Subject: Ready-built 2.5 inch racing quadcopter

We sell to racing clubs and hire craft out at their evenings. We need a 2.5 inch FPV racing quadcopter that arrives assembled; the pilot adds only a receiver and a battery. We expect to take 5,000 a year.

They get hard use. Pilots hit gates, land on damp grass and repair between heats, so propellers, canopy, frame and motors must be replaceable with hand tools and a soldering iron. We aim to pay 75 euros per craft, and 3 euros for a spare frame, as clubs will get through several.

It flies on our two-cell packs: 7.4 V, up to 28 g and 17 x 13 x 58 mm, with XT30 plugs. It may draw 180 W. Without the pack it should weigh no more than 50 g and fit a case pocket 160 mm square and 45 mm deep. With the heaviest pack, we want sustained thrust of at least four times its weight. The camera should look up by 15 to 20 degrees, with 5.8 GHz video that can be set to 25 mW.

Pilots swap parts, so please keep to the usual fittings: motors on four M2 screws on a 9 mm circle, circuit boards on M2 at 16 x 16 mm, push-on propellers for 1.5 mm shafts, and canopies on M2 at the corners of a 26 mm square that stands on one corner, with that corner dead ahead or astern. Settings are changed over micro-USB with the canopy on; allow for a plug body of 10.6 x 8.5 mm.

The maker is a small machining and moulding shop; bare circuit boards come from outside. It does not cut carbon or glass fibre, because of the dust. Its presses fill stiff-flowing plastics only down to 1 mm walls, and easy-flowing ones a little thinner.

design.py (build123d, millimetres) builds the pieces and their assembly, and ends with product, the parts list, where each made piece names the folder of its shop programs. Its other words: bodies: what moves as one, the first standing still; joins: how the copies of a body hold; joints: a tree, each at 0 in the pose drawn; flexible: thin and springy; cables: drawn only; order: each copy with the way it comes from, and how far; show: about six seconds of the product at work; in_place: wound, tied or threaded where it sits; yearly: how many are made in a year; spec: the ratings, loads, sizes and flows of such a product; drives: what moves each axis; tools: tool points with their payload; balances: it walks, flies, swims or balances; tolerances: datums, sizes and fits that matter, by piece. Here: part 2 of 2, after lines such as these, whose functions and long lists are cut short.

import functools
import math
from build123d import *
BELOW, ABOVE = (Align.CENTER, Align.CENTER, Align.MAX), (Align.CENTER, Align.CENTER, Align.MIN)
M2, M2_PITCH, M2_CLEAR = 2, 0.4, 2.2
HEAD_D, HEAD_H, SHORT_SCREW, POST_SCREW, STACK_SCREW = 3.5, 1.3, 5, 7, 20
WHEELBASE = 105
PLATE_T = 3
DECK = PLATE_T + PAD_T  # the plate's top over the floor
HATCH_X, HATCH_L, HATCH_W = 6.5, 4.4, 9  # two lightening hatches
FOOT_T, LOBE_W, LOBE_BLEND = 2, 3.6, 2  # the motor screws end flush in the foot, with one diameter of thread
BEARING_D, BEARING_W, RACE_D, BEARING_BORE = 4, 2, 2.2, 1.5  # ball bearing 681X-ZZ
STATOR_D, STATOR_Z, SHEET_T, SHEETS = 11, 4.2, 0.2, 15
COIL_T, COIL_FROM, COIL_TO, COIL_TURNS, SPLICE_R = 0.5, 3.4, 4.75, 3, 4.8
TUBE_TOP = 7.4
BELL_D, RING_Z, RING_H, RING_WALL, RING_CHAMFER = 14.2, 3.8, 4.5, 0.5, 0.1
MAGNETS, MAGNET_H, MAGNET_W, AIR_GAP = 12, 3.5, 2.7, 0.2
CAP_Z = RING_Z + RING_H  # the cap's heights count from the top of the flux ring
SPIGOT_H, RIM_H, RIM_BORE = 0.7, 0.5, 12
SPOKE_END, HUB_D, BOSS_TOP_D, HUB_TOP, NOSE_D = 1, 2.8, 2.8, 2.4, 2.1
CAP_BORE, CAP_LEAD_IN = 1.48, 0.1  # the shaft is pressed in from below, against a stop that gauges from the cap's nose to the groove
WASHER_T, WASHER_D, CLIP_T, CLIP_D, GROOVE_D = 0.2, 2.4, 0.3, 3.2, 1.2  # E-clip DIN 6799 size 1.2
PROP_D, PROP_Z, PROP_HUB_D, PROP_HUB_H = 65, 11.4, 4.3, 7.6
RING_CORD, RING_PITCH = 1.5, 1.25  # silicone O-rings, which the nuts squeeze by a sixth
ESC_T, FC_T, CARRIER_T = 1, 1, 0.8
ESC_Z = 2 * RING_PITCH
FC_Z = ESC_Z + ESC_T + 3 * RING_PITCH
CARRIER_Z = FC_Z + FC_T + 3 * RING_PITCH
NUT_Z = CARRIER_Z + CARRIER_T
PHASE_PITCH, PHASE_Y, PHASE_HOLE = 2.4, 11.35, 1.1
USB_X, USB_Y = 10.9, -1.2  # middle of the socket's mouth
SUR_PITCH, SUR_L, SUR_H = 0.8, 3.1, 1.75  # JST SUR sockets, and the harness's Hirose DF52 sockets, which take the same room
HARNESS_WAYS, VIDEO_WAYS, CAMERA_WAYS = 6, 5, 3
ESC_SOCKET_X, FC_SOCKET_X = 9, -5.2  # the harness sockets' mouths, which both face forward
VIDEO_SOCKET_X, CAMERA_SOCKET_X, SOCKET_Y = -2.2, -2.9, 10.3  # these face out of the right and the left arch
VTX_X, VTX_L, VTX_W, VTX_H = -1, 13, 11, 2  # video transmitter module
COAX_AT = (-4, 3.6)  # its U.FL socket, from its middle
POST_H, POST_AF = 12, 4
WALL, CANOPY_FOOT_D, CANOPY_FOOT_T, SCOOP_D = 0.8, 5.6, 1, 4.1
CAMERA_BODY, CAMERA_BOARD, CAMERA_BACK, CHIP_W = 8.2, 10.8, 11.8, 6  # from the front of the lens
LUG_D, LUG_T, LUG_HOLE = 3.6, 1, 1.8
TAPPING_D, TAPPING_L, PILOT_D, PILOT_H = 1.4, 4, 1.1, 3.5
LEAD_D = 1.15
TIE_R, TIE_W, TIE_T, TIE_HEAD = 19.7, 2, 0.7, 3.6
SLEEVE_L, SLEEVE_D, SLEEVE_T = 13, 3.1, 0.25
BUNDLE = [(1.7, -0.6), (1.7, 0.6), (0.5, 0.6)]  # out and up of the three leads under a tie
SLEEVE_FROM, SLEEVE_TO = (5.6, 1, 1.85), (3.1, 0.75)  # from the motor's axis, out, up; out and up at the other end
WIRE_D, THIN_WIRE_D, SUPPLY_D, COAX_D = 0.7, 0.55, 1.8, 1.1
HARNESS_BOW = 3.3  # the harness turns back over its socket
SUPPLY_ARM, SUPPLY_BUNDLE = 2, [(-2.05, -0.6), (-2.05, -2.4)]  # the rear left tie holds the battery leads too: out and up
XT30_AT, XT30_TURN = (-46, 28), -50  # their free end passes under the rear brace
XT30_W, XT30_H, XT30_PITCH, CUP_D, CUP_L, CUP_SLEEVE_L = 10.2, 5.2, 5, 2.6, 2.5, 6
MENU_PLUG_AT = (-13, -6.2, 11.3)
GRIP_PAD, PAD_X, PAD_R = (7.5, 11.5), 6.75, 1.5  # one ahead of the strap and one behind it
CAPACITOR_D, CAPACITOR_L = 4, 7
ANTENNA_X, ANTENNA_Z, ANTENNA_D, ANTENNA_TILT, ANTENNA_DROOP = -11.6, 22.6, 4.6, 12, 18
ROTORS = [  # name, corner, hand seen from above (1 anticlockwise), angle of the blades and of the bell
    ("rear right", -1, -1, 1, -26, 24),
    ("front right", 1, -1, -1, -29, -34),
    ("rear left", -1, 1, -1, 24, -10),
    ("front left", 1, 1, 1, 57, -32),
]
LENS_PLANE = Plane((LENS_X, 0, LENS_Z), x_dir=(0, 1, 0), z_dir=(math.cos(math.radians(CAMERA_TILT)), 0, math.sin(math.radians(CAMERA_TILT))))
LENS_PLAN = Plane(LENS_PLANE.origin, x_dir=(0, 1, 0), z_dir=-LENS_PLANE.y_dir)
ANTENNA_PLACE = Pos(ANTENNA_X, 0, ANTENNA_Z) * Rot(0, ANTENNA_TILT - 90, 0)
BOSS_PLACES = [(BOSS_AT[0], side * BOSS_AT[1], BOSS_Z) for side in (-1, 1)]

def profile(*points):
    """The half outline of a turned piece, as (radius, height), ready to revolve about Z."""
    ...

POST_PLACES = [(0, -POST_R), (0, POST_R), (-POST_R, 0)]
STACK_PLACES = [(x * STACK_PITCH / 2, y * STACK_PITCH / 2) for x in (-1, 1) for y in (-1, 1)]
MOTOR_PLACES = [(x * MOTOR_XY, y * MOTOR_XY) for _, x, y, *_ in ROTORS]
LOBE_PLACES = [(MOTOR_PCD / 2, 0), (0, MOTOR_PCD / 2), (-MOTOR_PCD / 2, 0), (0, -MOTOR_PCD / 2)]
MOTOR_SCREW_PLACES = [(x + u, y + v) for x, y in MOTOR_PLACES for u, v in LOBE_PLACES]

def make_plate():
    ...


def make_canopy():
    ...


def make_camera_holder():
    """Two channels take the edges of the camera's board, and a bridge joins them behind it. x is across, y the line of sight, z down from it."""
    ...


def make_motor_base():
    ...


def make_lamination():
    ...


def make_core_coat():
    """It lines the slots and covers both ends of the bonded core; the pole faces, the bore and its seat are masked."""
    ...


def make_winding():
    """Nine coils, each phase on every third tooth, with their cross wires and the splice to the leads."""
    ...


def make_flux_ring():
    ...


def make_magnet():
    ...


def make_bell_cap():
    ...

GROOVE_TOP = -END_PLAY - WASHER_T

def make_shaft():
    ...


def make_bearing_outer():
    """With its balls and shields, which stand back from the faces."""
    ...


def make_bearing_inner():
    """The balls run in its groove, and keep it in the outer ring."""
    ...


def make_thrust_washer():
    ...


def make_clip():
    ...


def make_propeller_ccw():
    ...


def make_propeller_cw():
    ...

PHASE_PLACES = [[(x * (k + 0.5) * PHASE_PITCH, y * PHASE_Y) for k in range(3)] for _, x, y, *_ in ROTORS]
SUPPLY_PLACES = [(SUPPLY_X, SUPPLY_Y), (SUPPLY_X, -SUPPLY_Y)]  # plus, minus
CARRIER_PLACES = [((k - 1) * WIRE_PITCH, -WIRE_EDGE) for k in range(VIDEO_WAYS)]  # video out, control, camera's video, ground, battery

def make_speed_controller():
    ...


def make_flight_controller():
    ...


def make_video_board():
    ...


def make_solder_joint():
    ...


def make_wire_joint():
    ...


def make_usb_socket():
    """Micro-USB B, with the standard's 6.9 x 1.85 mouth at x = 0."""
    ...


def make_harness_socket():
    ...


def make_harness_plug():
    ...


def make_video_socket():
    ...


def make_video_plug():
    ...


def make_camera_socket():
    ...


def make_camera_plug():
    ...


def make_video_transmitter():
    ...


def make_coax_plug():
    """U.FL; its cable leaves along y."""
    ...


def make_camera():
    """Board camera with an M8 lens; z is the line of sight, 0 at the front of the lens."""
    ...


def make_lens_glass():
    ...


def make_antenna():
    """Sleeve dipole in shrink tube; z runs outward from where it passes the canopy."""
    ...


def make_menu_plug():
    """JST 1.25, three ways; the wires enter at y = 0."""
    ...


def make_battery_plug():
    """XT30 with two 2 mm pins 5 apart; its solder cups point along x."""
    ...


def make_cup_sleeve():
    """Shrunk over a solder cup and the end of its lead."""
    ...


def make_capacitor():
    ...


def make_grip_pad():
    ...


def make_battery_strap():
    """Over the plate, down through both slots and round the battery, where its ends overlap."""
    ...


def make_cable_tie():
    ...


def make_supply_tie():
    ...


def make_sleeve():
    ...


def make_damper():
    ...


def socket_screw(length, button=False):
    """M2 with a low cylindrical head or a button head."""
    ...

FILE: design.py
def make_motor_screw():
    return socket_screw(SHORT_SCREW)


def make_post_screw():
    return socket_screw(POST_SCREW, button=True)


def make_stack_screw():
    return socket_screw(STACK_SCREW, button=True)


def make_canopy_screw():
    return socket_screw(SHORT_SCREW, button=True)


def make_holder_screw():
    """Thread-forming, with a pan head and a cross recess."""
    r = TAPPING_D / 2
    section = profile((0, -TAPPING_L), (r - 0.2, -TAPPING_L), (r, 0.4 - TAPPING_L), (r, 0), (1.3, 0), (1.3, 0.6), (1, 0.9), (0, 0.9))
    with BuildPart() as screw:
        revolve(section)
        with Locations((0, 0, 0.9)), PolarLocations(0, 2, angular_range=180):
            Box(1.4, 0.3, 0.6, align=BELOW, mode=Mode.SUBTRACT)
    return screw.part


def tapped_hexagon(height, bevel):
    with BuildPart() as hexagon:
        with BuildSketch():
            RegularPolygon(POST_AF / 2, 6, major_radius=False)
        extrude(amount=height)
        r = POST_AF / 2
        revolve(profile((0, 0), (r, 0), (r + 2 * bevel, bevel), (r + 2 * bevel, height - bevel), (r, height), (0, height)), mode=Mode.INTERSECT)
        Hole(M2 / 2)
    return hexagon.part


def make_post():
    return tapped_hexagon(POST_H, 0.25)


def make_stack_nut():
    return tapped_hexagon(1.6, 0.25)


# ---------------------------------------------------------------- places

TOP = Pos(0, 0, DECK)
FLIP = Rot(180, 0, 0)
UPPER_BEARING_Z = TUBE_TOP - BEARING_W
MOTORS = [TOP * Pos(x, y) for x, y in MOTOR_PLACES]
STATORS = [motor * Rot(0, 0, math.degrees(math.atan2(-y, -x))) * Pos(0, 0, STATOR_Z) for motor, (x, y) in zip(MOTORS, MOTOR_PLACES)]
BELLS = [motor * Rot(0, 0, rotor[5]) for motor, rotor in zip(MOTORS, ROTORS)]
PROPELLERS = {hand: [motor * Rot(0, 0, rotor[4]) * Pos(0, 0, PROP_Z) for motor, rotor in zip(MOTORS, ROTORS) if rotor[3] == hand] for hand in (1, -1)}
DAMPER_HEIGHTS = [floor + (k + 0.5) * RING_PITCH for floor, count in ((0, 2), (ESC_Z + ESC_T, 3), (FC_Z + FC_T, 3)) for k in range(count)]
CAMERA = TOP * LENS_PLANE.location
ANTENNA = TOP * ANTENNA_PLACE
SOCKETS = [TOP * Pos(ESC_SOCKET_X, 0, ESC_Z + ESC_T) * Rot(0, 0, 180), TOP * Pos(FC_SOCKET_X, 0, FC_Z) * Rot(0, 180, 0)]
VIDEO_SOCKET = TOP * Pos(VIDEO_SOCKET_X, -SOCKET_Y, FC_Z + FC_T) * Rot(0, 0, 90)
CAMERA_SOCKET = TOP * Pos(CAMERA_SOCKET_X, SOCKET_Y, CARRIER_Z) * Rot(0, 0, -90) * FLIP
COAX_PLUG = TOP * Pos(VTX_X + COAX_AT[0], COAX_AT[1], NUT_Z + 1)
CAPACITOR = TOP * Pos(-HATCH_X, CAPACITOR_L / 2 - 0.7, CAPACITOR_D / 2 - PLATE_T) * Rot(-90, 0, 0)


def on_arm(k, radius, out, up):
    """A point by arm k: from the craft's middle, toward its side, over the plate."""
    _, x, y, *_ = ROTORS[k]
    return Vector(x * (radius - out) / math.sqrt(2), y * (radius + out) / math.sqrt(2), DECK + up)


def sleeve_plane(k):
    start = on_arm(k, WHEELBASE / 2 - SLEEVE_FROM[0], *SLEEVE_FROM[1:])
    way = on_arm(k, WHEELBASE / 2 - SLEEVE_FROM[0] - SLEEVE_L, *SLEEVE_TO) - start
    return Plane(start, z_dir=way)


def tie_place(k):
    return Plane(on_arm(k, TIE_R, 0, 0), x_dir=on_arm(k, 0, 1, -DECK), z_dir=(0, 0, 1)).location


BATTERY_PLUG = Pos(*XT30_AT, XT30_H / 2) * Rot(0, 0, XT30_TURN)
CUPS = [BATTERY_PLUG * Pos(0, side * XT30_PITCH / 2) * Rot(0, 90, 0) for side in (1, -1)]  # plus, minus
TIED_ARMS = [k for k in range(4) if k != SUPPLY_ARM]


def cable(diameter, colour, *stations):
    """All cables stay on the frame; a station is a point and the way through it."""
    return {"d": diameter, "finish": colour + " rubber", "through": [["frame", list(Vector(p)), list(Vector(w).normalized())] for p, w in stations]}


def at(place, x, y, z):
    return (place * Pos(x, y, z)).position


def motor_lead(k, phase):
    _, x, y, *_ = ROTORS[k]
    sleeve, inward, out = sleeve_plane(k), on_arm(k, -1, 0, -DECK), on_arm(k, 0, 1, -DECK)
    side = sleeve.z_dir.cross(Vector(0, 0, 1)).normalized()
    side *= math.copysign(1, side.dot(out))
    turn = math.radians(-75 + 120 * phase)
    lay = (side * math.cos(turn) + Vector(0, 0, math.sin(turn))) * (LEAD_D / math.sqrt(3) + 0.01)
    pad_x, _ = PHASE_PLACES[k][(1, 0, 2)[phase]]
    dip = ((2.9, 14.2, -0.2), (3.8, 14.9, 1.1), (2.4, 13.8, 1.1))[phase]
    return cable(LEAD_D, "#f07830",
                 (sleeve.origin + lay - sleeve.z_dir * (SLEEVE_FROM[0] - SPLICE_R), sleeve.z_dir), (sleeve.origin + lay + sleeve.z_dir * SLEEVE_L, sleeve.z_dir),
                 (on_arm(k, TIE_R + TIE_W / 2, *BUNDLE[phase]), inward), (on_arm(k, TIE_R - TIE_W / 2, *BUNDLE[phase]), inward),
                 (at(TOP, pad_x + x * dip[0], y * dip[1], dip[2]), (-x, 0, 0.25)), (at(TOP, pad_x + x * 0.2, y * 13.9, 2.9), (-x * 0.25, -y * 0.45, 1)),
                 (at(TOP, pad_x, y * (PHASE_Y + 0.8), ESC_Z + ESC_T + 0.62), (0, -y, 0)))


RED, BLACK, WHITE, YELLOW = "#b01c24", "black", "white", "#d8c820"


def supply_lead(pole, colour):
    """From under the speed controller's tail, through the tie and under the rear brace to the plug."""
    (x, y), cup, outward = SUPPLY_PLACES[pole], CUPS[pole], on_arm(SUPPLY_ARM, 1, 0, -DECK)
    along = at(cup, 0, 0, -1) - cup.position
    start = [(at(TOP, x, y, ESC_Z - SUPPLY_D / 2), ((-0.25, 1, -0.1), (-1, 0.7, 0))[pole]), (at(TOP, -14.3, 3, 1), (-0.1, 1, -0.3))][:1 + pole]
    tied = [(on_arm(SUPPLY_ARM, TIE_R + side * TIE_W / 2, *SUPPLY_BUNDLE[pole]), outward) for side in (-1, 1)]
    under_brace = at(cup, 0, 0, CUP_SLEEVE_L + 5) + Vector(0, 0, -0.9)
    return cable(SUPPLY_D, colour, *start, *tied, (under_brace, along), (at(cup, 0, 0, CUP_SLEEVE_L), along), (at(cup, 0, 0, CUP_L), along))


def plug_wire(socket, k, ways):
    """Where wire k leaves the plug in that socket, counted along the craft's x or y."""
    return sorted((at(socket, -1, (i - (ways - 1) / 2) * SUR_PITCH, 1) for i in range(ways)), key=lambda p: p.X + p.Y)[k]


def wiring():
    cables = [motor_lead(k, phase) for k in range(4) for phase in range(3)]
    for pole, ((x, y), side, colour) in enumerate(zip(SUPPLY_PLACES, (1, -1), (RED, BLACK))):
        cables.append(supply_lead(pole, colour))
        cables.append(cable(0.5, colour, (at(CAPACITOR, -side * 0.75, 0, 0), (0, 1, 0.6)), (at(TOP, -8.6 - 0.5 * side, 3.2 + 0.4 * side, 1.2), (-1, -0.6, 0.2)), (at(TOP, x, y, ESC_Z), (-0.3, -0.5, 1))))
    for k, colour in enumerate((RED, BLACK, WHITE, WHITE, WHITE, WHITE)):
        start, end = (plug_wire(socket, k, HARNESS_WAYS) for socket in SOCKETS)
        back = start + Vector(0, HARNESS_BOW - 0.2, 1.2)
        cables.append(cable(THIN_WIRE_D, colour, (start, (1, 0, 0)), ((start + back) / 2 + Vector(HARNESS_BOW / 2, 0, 0), back - start), (back, (-1, 0, 0)),
                            (back + Vector(-6, -0.8, 0), (-1, -0.25, 0)), (end + Vector(3.2, 0.6, -1.2), (-1, -0.25, 0.3)), (end, (-1, 0, 0.3))))
    for k, ((x, y), colour) in enumerate(zip(CARRIER_PLACES, (YELLOW, WHITE, BLACK, BLACK, RED))):
        start, end = plug_wire(VIDEO_SOCKET, k, VIDEO_WAYS), at(TOP, x, y, CARRIER_Z)
        cables.append(cable(THIN_WIRE_D, colour, (start, (0, -1, 0)), (Vector((start.X + x) / 2, start.Y - 1.7, start.Z + 0.7), (1, 0, 0.4)), (end, (0, 1, 0.7))))
    for k, colour in enumerate((YELLOW, BLACK, RED)):
        end = plug_wire(CAMERA_SOCKET, k, CAMERA_WAYS)
        cables.append(cable(THIN_WIRE_D, colour, (at(CAMERA, 1.6 + k * SUR_PITCH, -5, -CAMERA_BOARD), (-1, 0, -0.1)), (at(TOP, end.X + 4, 7.5, 15.9), (-0.5, 1, -0.1)),
                            (end + Vector(0.6, 2.4, 2.1), (-0.25, 0, -1)), (end, (0, -1, 0))))
    for k, colour in enumerate((WHITE, BLACK, RED)):
        cables.append(cable(WIRE_D, colour, (at(CAMERA, -4.5 + 1.2 * k, -5, -CAMERA_BOARD), (-1, 0, -0.1)), (at(TOP, -5, -3.2 + 1.9 * k, 16.6 + 0.3 * k), (-1, 0.25, -0.1)),
                            (at(TOP, -12.2 - 0.3 * k, -1 + 1.1 * k, 13.3 + 0.4 * k), (-0.5, -0.5, -0.7)), (at(TOP * Pos(MENU_PLUG_AT), 0, 0, (k - 1) * 1.25), (0, -1, 0))))
    cables.append(cable(COAX_D, BLACK, (at(COAX_PLUG, 0, 2.6, 0.8), (0, 1, 0)), (at(TOP, -1.5, 12.4, 17.6), (1, 0, 0.7)), (at(TOP, 1.8, 7.5, 19.3), (0.1, -1, 0)), (at(TOP, 1.9, 3.6, 19.6), (0, -1, 0.1)),
                        (at(ANTENNA, 0, 0, -10), (-1, -0.2, 0.2))))
    tip = ANTENNA * Pos(0, 0, 7) * Rot(0, -ANTENNA_DROOP, 0)  # the cable's bare core is the dipole's upper half
    cables.append(cable(0.7, "#d8dade", *((at(tip, 0, 0, z), at(tip, 0, 0, 1) - tip.position) for z in (0, 8.4))))
    return cables


if __name__ == "__main__":
    base, lamination, winding, outer, inner = make_motor_base(), make_lamination(), make_winding(), make_bearing_outer(), make_bearing_inner()
    cap, flux_ring, magnet, shaft, washer, clip = make_bell_cap(), make_flux_ring(), make_magnet(), make_shaft(), make_thrust_washer(), make_clip()
    ccw, cw, sleeve, tie, damper, bead = make_propeller_ccw(), make_propeller_cw(), make_sleeve(), make_cable_tie(), make_damper(), make_solder_joint()
    motor_screw, post_screw, stack_screw, canopy_screw = make_motor_screw(), make_post_screw(), make_stack_screw(), make_canopy_screw()
    post, nut, socket, plug = make_post(), make_stack_nut(), make_harness_socket(), make_harness_plug()
    coat, wire_bead, holder_screw, cup_sleeve, pad = make_core_coat(), make_wire_joint(), make_holder_screw(), make_cup_sleeve(), make_grip_pad()
    under = lambda x, y: TOP * Pos(x, y, -PLATE_T) * FLIP
    assembly = Compound(children=[
        TOP * make_plate(),  # Plate-1
        *[motor * base for motor in MOTORS],  # Motor base
        *[motor * Pos(0, 0, z) * outer for motor in MOTORS for z in (0, UPPER_BEARING_Z)],  # Bearing outer ring
        *[motor * Pos(0, 0, z) * inner for motor in MOTORS for z in (0, UPPER_BEARING_Z)],  # Bearing inner ring
        *[stator * Pos(0, 0, k * SHEET_T) * lamination for stator in STATORS for k in range(SHEETS)],  # Stator lamination
        *[stator * coat for stator in STATORS],  # Core coat
        *[stator * winding for stator in STATORS],  # Stator winding
        *[bell * Pos(0, 0, CAP_Z) * cap for bell in BELLS],  # Bell cap
        *[bell * Pos(0, 0, RING_Z) * flux_ring for bell in BELLS],  # Rotor flux ring
        *[bell * Rot(0, 0, k * 360 / MAGNETS) * Pos(0, 0, CAP_Z - SPIGOT_H - MAGNET_H) * magnet for bell in BELLS for k in range(MAGNETS)],  # Rotor magnet
        *[bell * shaft for bell in BELLS],  # Motor shaft
        *[motor * Pos(0, 0, GROOVE_TOP) * washer for motor in MOTORS],  # Thrust washer
        *[motor * Pos(0, 0, GROOVE_TOP - CLIP_T) * clip for motor in MOTORS],  # Shaft clip
        *[place * ccw for place in PROPELLERS[1]],  # Propeller CCW
        *[place * cw for place in PROPELLERS[-1]],  # Propeller CW
        *[under(x, y) * motor_screw for x, y in MOTOR_SCREW_PLACES],  # Motor screw
        *[sleeve_plane(k).location * sleeve for k in range(4)],  # Lead sleeve
        *[tie_place(k) * tie for k in TIED_ARMS],  # Cable tie
        tie_place(SUPPLY_ARM) * make_supply_tie(),  # Supply tie-1
        *[under(x, y) * stack_screw for x, y in STACK_PLACES],  # Stack screw
        *[TOP * Pos(x, y, z) * damper for z in DAMPER_HEIGHTS for x, y in STACK_PLACES],  # Damper ring
        TOP * Pos(0, 0, ESC_Z) * make_speed_controller(),  # Speed controller-1
        *[TOP * Pos(x, y, ESC_Z + ESC_T) * bead for places in PHASE_PLACES for x, y in places],  # Solder joint
        TOP * Pos(0, 0, FC_Z) * make_flight_controller(),  # Flight controller-1
        TOP * Pos(USB_X, USB_Y, FC_Z + FC_T) * make_usb_socket(),  # USB socket-1
        *[place * socket for place in SOCKETS],  # Harness socket
        *[place * plug for place in SOCKETS],  # Harness plug
        VIDEO_SOCKET * make_video_socket(),  # Video socket-1
        VIDEO_SOCKET * make_video_plug(),  # Video plug-1
        TOP * Pos(0, 0, CARRIER_Z) * make_video_board(),  # Video board-1
        *[TOP * Pos(x, y, NUT_Z) * wire_bead for x, y in CARRIER_PLACES],  # Wire joint
        CAMERA_SOCKET * make_camera_socket(),  # Camera socket-1
        CAMERA_SOCKET * make_camera_plug(),  # Camera plug-1
        TOP * Pos(VTX_X, 0, NUT_Z) * make_video_transmitter(),  # Video transmitter-1
        COAX_PLUG * make_coax_plug(),  # Antenna plug-1
        *[TOP * Pos(x, y, NUT_Z) * Rot(0, 0, 15 * x / y) * nut for x, y in STACK_PLACES],  # Stack nut
        *[TOP * Pos(x, y) * post for x, y in POST_PLACES],  # Post
        *[under(x, y) * post_screw for x, y in POST_PLACES],  # Post screw
        TOP * make_canopy(),  # Canopy-1
        *[TOP * Pos(x, y, POST_H + CANOPY_FOOT_T) * canopy_screw for x, y in POST_PLACES],  # Canopy screw
        CAMERA * make_camera(),  # Camera-1
        CAMERA * make_lens_glass(),  # Lens glass-1
        TOP * LENS_PLAN.location * make_camera_holder(),  # Camera holder-1
        *[TOP * Pos(x, y, z - LUG_T) * FLIP * holder_screw for x, y, z in BOSS_PLACES],  # Holder screw
        TOP * Pos(MENU_PLUG_AT) * make_menu_plug(),  # Camera menu plug-1
        ANTENNA * make_antenna(),  # Antenna-1
        BATTERY_PLUG * make_battery_plug(),  # Battery plug-1
        *[cup * cup_sleeve for cup in CUPS],  # Cup sleeve
        CAPACITOR * make_capacitor(),  # Capacitor-1
        *[Pos(side * PAD_X, 0) * pad for side in (-1, 1)],  # Grip pad
        TOP * make_battery_strap(),  # Battery strap-1
    ])


def copies(name, first, count=1):
    return [f"{name}-{first + k + 1}" for k in range(count)]


def m2_thread(male, start, end):
    return [{"male": male, "d": M2, "pitch": M2_PITCH, "from": [0, 0, start], "to": [0, 0, end]}]


def propeller_of(k):
    hand = ROTORS[k][3]
    return f"Propeller {'CCW' if hand > 0 else 'CW'}-{sum(r[3] == hand for r in ROTORS[:k + 1])}"


def motor_joins(k):
    n, sheets = k + 1, copies("Stator lamination", k * SHEETS, SHEETS)
    return [*([ring, f"Motor base-{n}", "glue"] for ring in copies("Bearing outer ring", 2 * k, 2)),
            *([lower, upper, "glue"] for lower, upper in zip(sheets, sheets[1:])),  # their bonding varnish is baked on the mandrel
            *([sheet, f"Motor base-{n}", "glue"] for sheet in sheets),
            [f"Core coat-{n}", sheets[-1], "glue"], [f"Stator winding-{n}", f"Core coat-{n}", "tie"],
            [f"Motor shaft-{n}", f"Bell cap-{n}", "press"], [f"Rotor flux ring-{n}", f"Bell cap-{n}", "glue"],
            *([magnet, f"Rotor flux ring-{n}", "glue"] for magnet in copies("Rotor magnet", k * MAGNETS, MAGNETS)),
            [f"Shaft clip-{n}", f"Motor shaft-{n}", "snap"], [propeller_of(k), f"Motor shaft-{n}", "press"]]


UP, DOWN = [0, 0, 1], [0, 0, -1]


def put(names, way, travel):
    return {"put": [names] if isinstance(names, str) else names, "from": list(way), "travel": travel}


def motor_steps(k):
    n, sheets = k + 1, copies("Stator lamination", k * SHEETS, SHEETS)
    bearing = lambda i: [f"Bearing outer ring-{2 * k + i}", f"Bearing inner ring-{2 * k + i}"]
    return [{"group": f"stator {n}", "steps": [{"put": sheets[:1]}, *(put(sheet, UP, 3) for sheet in sheets[1:]),
                                               {"put": [f"Core coat-{n}"], "in_place": "poured"}, {"put": [f"Stator winding-{n}"], "in_place": "wound"}]},
            # The finished bell is spun, and balanced with a dab of epoxy putty under its rim, which is not drawn
            {"group": f"bell {n}", "steps": [{"put": [f"Bell cap-{n}"]}, put(f"Motor shaft-{n}", DOWN, 10), put(f"Rotor flux ring-{n}", DOWN, 12),
                                             *(put(copies("Rotor magnet", k * MAGNETS, MAGNETS)[pole::2], DOWN, 12) for pole in range(2))]},  # the north poles, then the south poles
            {"group": f"motor {n}", "steps": [{"put": [f"Motor base-{n}"]}, put(bearing(1), DOWN, 5), put(bearing(2), UP, 5), put(f"@stator {n}", UP, 10), put(f"@bell {n}", UP, 12),
                                              put(f"Thrust washer-{n}", DOWN, 3), put(f"Shaft clip-{n}", (-1, 0, 0), 10)]}]


def damper_steps(first, count):
    return [put(copies("Damper ring", 4 * level, 4), UP, 20) for level in range(first, first + count)]


SIGHT = list(LENS_PLANE.z_dir)
TIES = [*copies("Cable tie", 0, len(TIED_ARMS)), "Supply tie-1"]
ANTENNA_WAY = list(at(ANTENNA, 0, 0, 1) - ANTENNA.position)

product = {
    "name": "2.5 inch FPV racing quadcopter",
    "yearly": 5000,
    "pieces": {
        "Plate": {"bought": "carbon fibre plate, 3 thick, cut and tapped to drawing, fibres along the arms", "material": "carbon fibre", "finish": "#2b2c2f plastic", "grams": 6.8, "threads": [{"male": False, "d": M2, "pitch": M2_PITCH, "from": [x, y, -PLATE_T], "to": [x, y, 0]} for x, y in STACK_PLACES]},
        "Motor base": {"folder": "motor_base", "material": "aluminium 6061-T6", "finish": "aluminium", "threads": [{"male": False, "d": M2, "pitch": M2_PITCH, "from": [x, y, 0], "to": [x, y, FOOT_T]} for x, y in LOBE_PLACES]},
        "Stator lamination": {"folder": "lamination", "material": "electrical steel M270-35A", "finish": "steel"},
        "Bell cap": {"folder": "bell_cap", "material": "aluminium 6061-T6", "finish": "black anodised"},
        "Rotor flux ring": {"folder": "flux_ring", "material": "mild steel S235", "finish": "black paint"},
        "Motor shaft": {"folder": "shaft", "material": "stainless steel 420", "finish": "stainless steel"},
        "Propeller CCW": {"folder": "propeller_ccw", "material": "PC", "finish": "clear"},
        "Propeller CW": {"folder": "propeller_cw", "material": "PC", "finish": "clear"},
        "Canopy": {"folder": "canopy", "material": "PA6", "finish": "#3a3938 plastic"},
        "Camera holder": {"folder": "camera_holder", "material": "PA6", "finish": "black plastic"},
        "Speed controller": {"folder": "speed_controller", "material": "FR4", "finish": "black plastic"},
        "Flight controller": {"folder": "flight_controller", "material": "FR4", "finish": "black plastic"},
        "Video board": {"folder": "video_board", "material": "FR4", "finish": "black plastic"},
        "Grip pad": {"folder": "grip_pad", "material": "rubber NR", "finish": "black rubber"},
        "Core coat": {"bought": "insulating epoxy resin, class H, fused on 0.1 thick", "material": "epoxy resin", "finish": "#4d6038 paint", "grams": 0.04},
        "Stator winding": {"bought": "brushless motor winding, enamelled copper wire 0.25, 9 coils in delta, 10000 KV, 7.4 V 8 A", "material": "copper", "finish": "copper", "grams": 0.45},
        "Rotor magnet": {"bought": "arc magnet N52H, nickel plated, 3.5 x 2.7 x 0.9", "material": "steel", "finish": "nickel", "grams": 0.06},
        "Bearing outer ring": {"bought": "ball bearing 681X-ZZ 1.5x4x2", "material": "steel", "finish": "steel", "grams": 0.09},
        "Bearing inner ring": {"bought": "ball bearing 681X-ZZ 1.5x4x2", "material": "steel", "finish": "steel", "grams": 0.03},
        "Thrust washer": {"bought": "brass shim washer 1.55 x 2.4 x 0.2", "material": "brass", "finish": "brass", "grams": 0.005},
        "Shaft clip": {"bought": "E-clip DIN 6799, size 1.2", "material": "spring steel", "finish": "blackened steel", "grams": 0.015, "flexible": True},
        "Motor screw": {"bought": "low-head socket screw M2x5 with locking patch", "material": "steel", "finish": "blackened steel", "grams": 0.18, "threads": m2_thread(True, 0, -SHORT_SCREW)},
        "Post screw": {"bought": "button-head socket screw M2x7", "material": "steel", "finish": "blackened steel", "grams": 0.22, "threads": m2_thread(True, 0, -POST_SCREW)},
        "Stack screw": {"bought": "button-head socket screw M2x20 with locking patch", "material": "steel", "finish": "blackened steel", "grams": 0.46, "threads": m2_thread(True, 0, -STACK_SCREW)},
        "Canopy screw": {"bought": "button-head socket screw M2x5, stainless", "material": "stainless steel", "finish": "chrome", "grams": 0.16, "threads": m2_thread(True, 0, -SHORT_SCREW)},
        "Holder screw": {"bought": "pan-head thread-forming screw 1.4 x 4", "material": "steel", "finish": "blackened steel", "grams": 0.06,
                         "threads": [{"male": True, "d": TAPPING_D, "pitch": -0.45, "from": [0, 0, 0], "to": [0, 0, -TAPPING_L]}]},
        "Stack nut": {"bought": "self-locking nylon hexagon nut M2", "material": "PA6", "finish": "black plastic", "grams": 0.02, "threads": m2_thread(False, 0, 1.6)},
        "Post": {"bought": "nylon hexagon spacer M2x12, tapped through", "material": "PA6", "finish": "#2b2c2f plastic", "grams": 0.15, "threads": m2_thread(False, 0, POST_H)},
        "Damper ring": {"bought": f"ORING 2x{RING_CORD}", "material": "silicone", "finish": "#b4b7c2 rubber"},
        "Cable tie": {"bought": "nylon cable tie 2 x 60, cut short", "material": "PA6", "finish": "black plastic", "grams": 0.06, "flexible": True},
        "Supply tie": {"bought": "nylon cable tie 2 x 60, cut short", "material": "PA6", "finish": "black plastic", "grams": 0.07, "flexible": True},
        "Cup sleeve": {"bought": "heat-shrink sleeve 3 x 6, polyolefin", "material": "HDPE", "finish": "#303033 rubber", "grams": 0.015, "flexible": True},
        "Lead sleeve": {"bought": "heat-shrink sleeve 3 x 13, polyolefin", "material": "HDPE", "finish": "#303033 rubber", "grams": 0.03, "flexible": True},
        "Solder joint": {"bought": "solder SAC305", "material": "tin", "finish": "chrome", "grams": 0.02},
        "Wire joint": {"bought": "solder SAC305", "material": "tin", "finish": "chrome", "grams": 0.006},
        "USB socket": {"bought": "micro-USB B socket, surface mount", "material": "brass", "finish": "brass", "grams": 0.2},
        "Harness socket": {"bought": "Hirose DF52 socket DF52-6S-0.8H, 6 ways, 1.2 A", "material": "PA6", "finish": "black plastic", "grams": 0.04},
        "Harness plug": {"bought": "Hirose DF52 plug DF52-6P-0.8C, 6 ways, 1.2 A on 30 AWG", "material": "PA6", "finish": "black plastic", "grams": 0.02},
        "Video socket": {"bought": "JST SUR socket SM05B-SURS-TF, 5 ways", "material": "PA6", "finish": "black plastic", "grams": 0.035},
        "Video plug": {"bought": "JST SUR plug 05SUR-32S, 5 ways", "material": "PA6", "finish": "black plastic", "grams": 0.02},
        "Camera socket": {"bought": "JST SUR socket SM03B-SURS-TF, 3 ways", "material": "PA6", "finish": "black plastic", "grams": 0.025},
        "Camera plug": {"bought": "JST SUR plug 03SUR-32S, 3 ways", "material": "PA6", "finish": "black plastic", "grams": 0.01},
        "Video transmitter": {"bought": "video transmitter module 5.8 GHz 25 to 50 mW, 5 V 1.2 W, U.FL", "material": "FR4", "finish": "black plastic", "grams": 0.9},
        "Antenna plug": {"bought": "U.FL coaxial plug 50 ohm", "material": "brass", "finish": "brass", "grams": 0.04},
        "Antenna": {"bought": "copper-tube dipole antenna 5.8 GHz, sleeved", "material": "rubber", "finish": "#303033 rubber", "grams": 0.7},

        "Camera": {"bought": "FPV board camera, 2.1 mm lens, 5 V 0.6 W", "material": "ABS", "finish": "black plastic", "grams": 2.2},
        "Lens glass": {"bought": "FPV board camera, 2.1 mm lens, 5 V 0.6 W", "material": "glass", "finish": "#4a3f66 plastic", "grams": 0.03},
        "Camera menu plug": {"bought": "JST 1.25 plug, 3 ways", "material": "PA6", "finish": "#efe4cf plastic", "grams": 0.04},
        "Battery plug": {"bought": "XT30U-M battery plug, 30 A peak, for a 7.4 V pack", "material": "PA6", "finish": "black plastic", "grams": 0.8},
        "Capacitor": {"bought": "electrolytic capacitor 47 uF 16 V, 4 x 7", "material": "aluminium", "finish": "black plastic", "grams": 0.2},
        "Battery strap": {"bought": "elastic hook-and-loop battery strap, 5 x 100", "material": "fabric", "finish": "black fabric", "grams": 0.3, "flexible": True},
    },
    "bodies": {"frame": ["Plate-1"],
               **{f"{r[0]} rotor": [f"Bell cap-{k + 1}", f"Rotor flux ring-{k + 1}", f"Motor shaft-{k + 1}", f"Thrust washer-{k + 1}", f"Shaft clip-{k + 1}", propeller_of(k),
                                    *copies("Rotor magnet", k * MAGNETS, MAGNETS), *copies("Bearing inner ring", 2 * k, 2)] for k, r in enumerate(ROTORS)}},
    "joins": [*(join for k in range(4) for join in motor_joins(k)),
              *([bead, "Speed controller-1", "solder"] for bead in copies("Solder joint", 0, 12)),
              ["Harness socket-1", "Speed controller-1", "solder"], ["Harness socket-2", "Flight controller-1", "solder"], ["USB socket-1", "Flight controller-1", "solder"],
              ["Harness plug-1", "Harness socket-1", "press"], ["Harness plug-2", "Harness socket-2", "press"],
              ["Video socket-1", "Flight controller-1", "solder"], ["Video plug-1", "Video socket-1", "press"],
              ["Camera socket-1", "Video board-1", "solder"], ["Camera plug-1", "Camera socket-1", "press"],
              *([bead, "Video board-1", "solder"] for bead in copies("Wire joint", 0, VIDEO_WAYS)), ["Video transmitter-1", "Video board-1", "solder"],
              ["Antenna plug-1", "Video transmitter-1", "press"],  # a U.FL plug snaps into a groove that is not drawn
              ["Lens glass-1", "Camera-1", "glue"], ["Antenna-1", "Canopy-1", "clamp"],
              *([tie, "Plate-1", "tie"] for tie in TIES), *([sleeve, "Battery plug-1", "press"] for sleeve in copies("Cup sleeve", 0, 2)),
              *([pad, "Plate-1", "glue"] for pad in copies("Grip pad", 0, 2)), ["Capacitor-1", "Grip pad-1", "glue"], ["Battery strap-1", "Plate-1", "tie"]],
    "joints": [{"name": r[0], "type": "hinge", "on": "frame", "moves": f"{r[0]} rotor", "at": [x, y, DECK + STATOR_Z], "axis": [0, 0, r[3]]} for r, (x, y) in zip(ROTORS, MOTOR_PLACES)],
    # 0.95 mN m an ampere: 6 A in the propeller's wash, 8 A at the peak. At 42,000 rpm the propeller takes 6.4 mN m and the iron 0.2;
    # with its thick blades it then lifts 0.9 N. The craft weighs 0.7 N with its battery, and hovers at about 19,000 rpm.
    "drives": [{"joint": r[0], "by": [f"Stator winding-{k + 1}", f"Rotor flux ring-{k + 1}"], "rated": 0.0057, "peak": 0.0076, "speed": 252000} for k, r in enumerate(ROTORS)],
    "tools": [{"on": "Grip pad-1", "at": [0, 0, 0], "payload_kg": 0.028}],  # the buyer's battery, 17 x 13 x 58
    "tolerances": {"Bell cap": {"features": [{"at": [0, 0, HUB_TOP / 2], "d": CAP_BORE, "size": "JS6"}]}},  # the shaft's seat carries the motor's torque: every pair is tight
    "balances": True,
    # Rails. Battery, 7.4 V, 24 A rated and 30 A at most: XT30 plug, two 20 AWG leads, capacitor, speed controller; on through the six-wire harness (0.8 A at most) to the
    #   flight controller, and through the five-wire lead to the video board. 3.3 V, 60 mA: the speed controller's own regulator, for its four controllers.
    #   5 V, 0.5 A: the flight controller's step-down converter, for an LED strip and, through a diode, for the 4.6 V rail. USB feeds that rail through a second diode, and nothing else.
    #   4.6 V, 0.2 A: receiver and 3.3 V regulator. 5 V, 0.5 A: the video board's converter, for transmitter and camera.
    # Each motor: three 28 AWG leads from its own three half bridges (12 A), whose controller senses the rotor by the idle phase and brakes it; its throttle
    #   comes through one wire of the harness, on which it reports its speed. The flight controller holds each rotor to 42,000 rpm, where it takes up to 8 A at 5.4 V,
    #   and takes the throttle back under 6 V, so that the plug carries 4 x 8 x 5.4 / 6 + 0.8 = 29.6 A at most.
    # Gyro and battery divider are on the flight controller. Camera: 5 V, ground and video to its socket on the video board, and a menu lead with a free plug.
    #   Its video goes down the five-wire lead to the overlay chip and back up to the transmitter, and by coaxial cable to the antenna.
    # There is no stop button or fuse: the pilot disarms through the receiver, which the buyer solders to the rear edge, and pulls the battery plug.
    #   The flight controller warns of a low battery in the video. When the signal is lost, it stops all four motors until the pilot arms again.
    "cables": wiring(),
    "order": [
        *(step for k in range(4) for step in motor_steps(k)),
        {"group": "speed controller", "steps": [{"put": ["Speed controller-1"]}, put("Harness socket-1", UP, 5)]},
        {"group": "supply lead", "steps": [{"put": ["Battery plug-1"]}, put(copies("Cup sleeve", 0, 2), at(CUPS[0], 0, 0, 1) - CUPS[0].position, 5)]},
        {"group": "flight controller", "steps": [{"put": ["Flight controller-1"]}, put(["USB socket-1", "Video socket-1"], UP, 5), put("Harness socket-2", DOWN, 5), put("Harness plug-2", (1, 0, 0), 2.2)]},
        {"group": "video board", "steps": [{"put": ["Video board-1"]}, put("Video transmitter-1", UP, 5), put("Camera socket-1", DOWN, 5), put(copies("Wire joint", 0, VIDEO_WAYS), UP, 5)]},
        {"group": "camera", "steps": [{"put": ["Camera-1", "Lens glass-1"]}, put("Camera holder-1", LENS_PLANE.y_dir, 14)]},
        {"group": "canopy", "steps": [{"put": ["Canopy-1"]}, {"put": ["@camera"], "path": [[-5 * c for c in SIGHT], [0, 0, -22]]}, put(copies("Holder screw", 0, 2), DOWN, 16)]},
        {"put": ["Plate-1"]},
        put([f"@motor {k + 1}" for k in range(4)], UP, 10),
        put(copies("Motor screw", 0, 16), DOWN, 8),
        put(copies("Grip pad", 0, 2), DOWN, 5),
        {"put": ["Battery strap-1"], "in_place": "threaded"},
        put("Capacitor-1", UP, 8),
        put(copies("Stack screw", 0, 4), DOWN, 22),
        *damper_steps(0, 2),
        put("@speed controller", UP, 20),
        put("@supply lead", UP, 25),
        *({"put": [f"Lead sleeve-{k + 1}"], "path": [list(sleeve_plane(k).z_dir * 3), [0, 0, 20]]} for k in range(4)),  # slid over the leads and shrunk
        put(copies("Solder joint", 0, 12), UP, 20),  # melted in place, then lacquered, as the plate conducts; the lacquer is not drawn
        {"put": TIES, "in_place": "tied"},
        *damper_steps(2, 3),
        put("@flight controller", UP, 20),
        put("Harness plug-1", (1, 0, 0), 8),
        *damper_steps(5, 3),
        put("@video board", UP, 10),
        put(copies("Stack nut", 0, 4), UP, 8),
        put("Video plug-1", (0, -1, 0), 8),
        put(copies("Post", 0, 3), UP, 20),
        put(copies("Post screw", 0, 3), DOWN, 10),
        put("Camera menu plug-1", UP, 15),  # it hangs on the camera's lead and comes with the canopy
        put("@canopy", UP, 20),
        put(copies("Canopy screw", 0, 3), UP, 22),
        # The antenna lies over the rear screw, and so follows it: plug and cable go through the port first. Both plugs are seated through the left arch.
        put("Antenna-1", ANTENNA_WAY, 20),
        {"put": ["Antenna plug-1"], "path": [[0, 0, 1.6], [0, 20, 0]]},
        {"put": ["Camera plug-1"], "path": [[0, 2.6, 0], [-14, 0, 0]]},
        put([propeller_of(k) for k in range(4)], UP, 22),
    ],
    "show": [{"move": {r[0]: turns * 360 for r, turns in zip(ROTORS, row)}, "seconds": 1.5, "steady": True} for row in ((1, 1, 1, 1), (4, 4, 4, 4), (8, 6, 8, 6), (10, 10, 12, 8))],
    "spec": {"grams": 44, "volts": 7.4, "watts": 180},
}
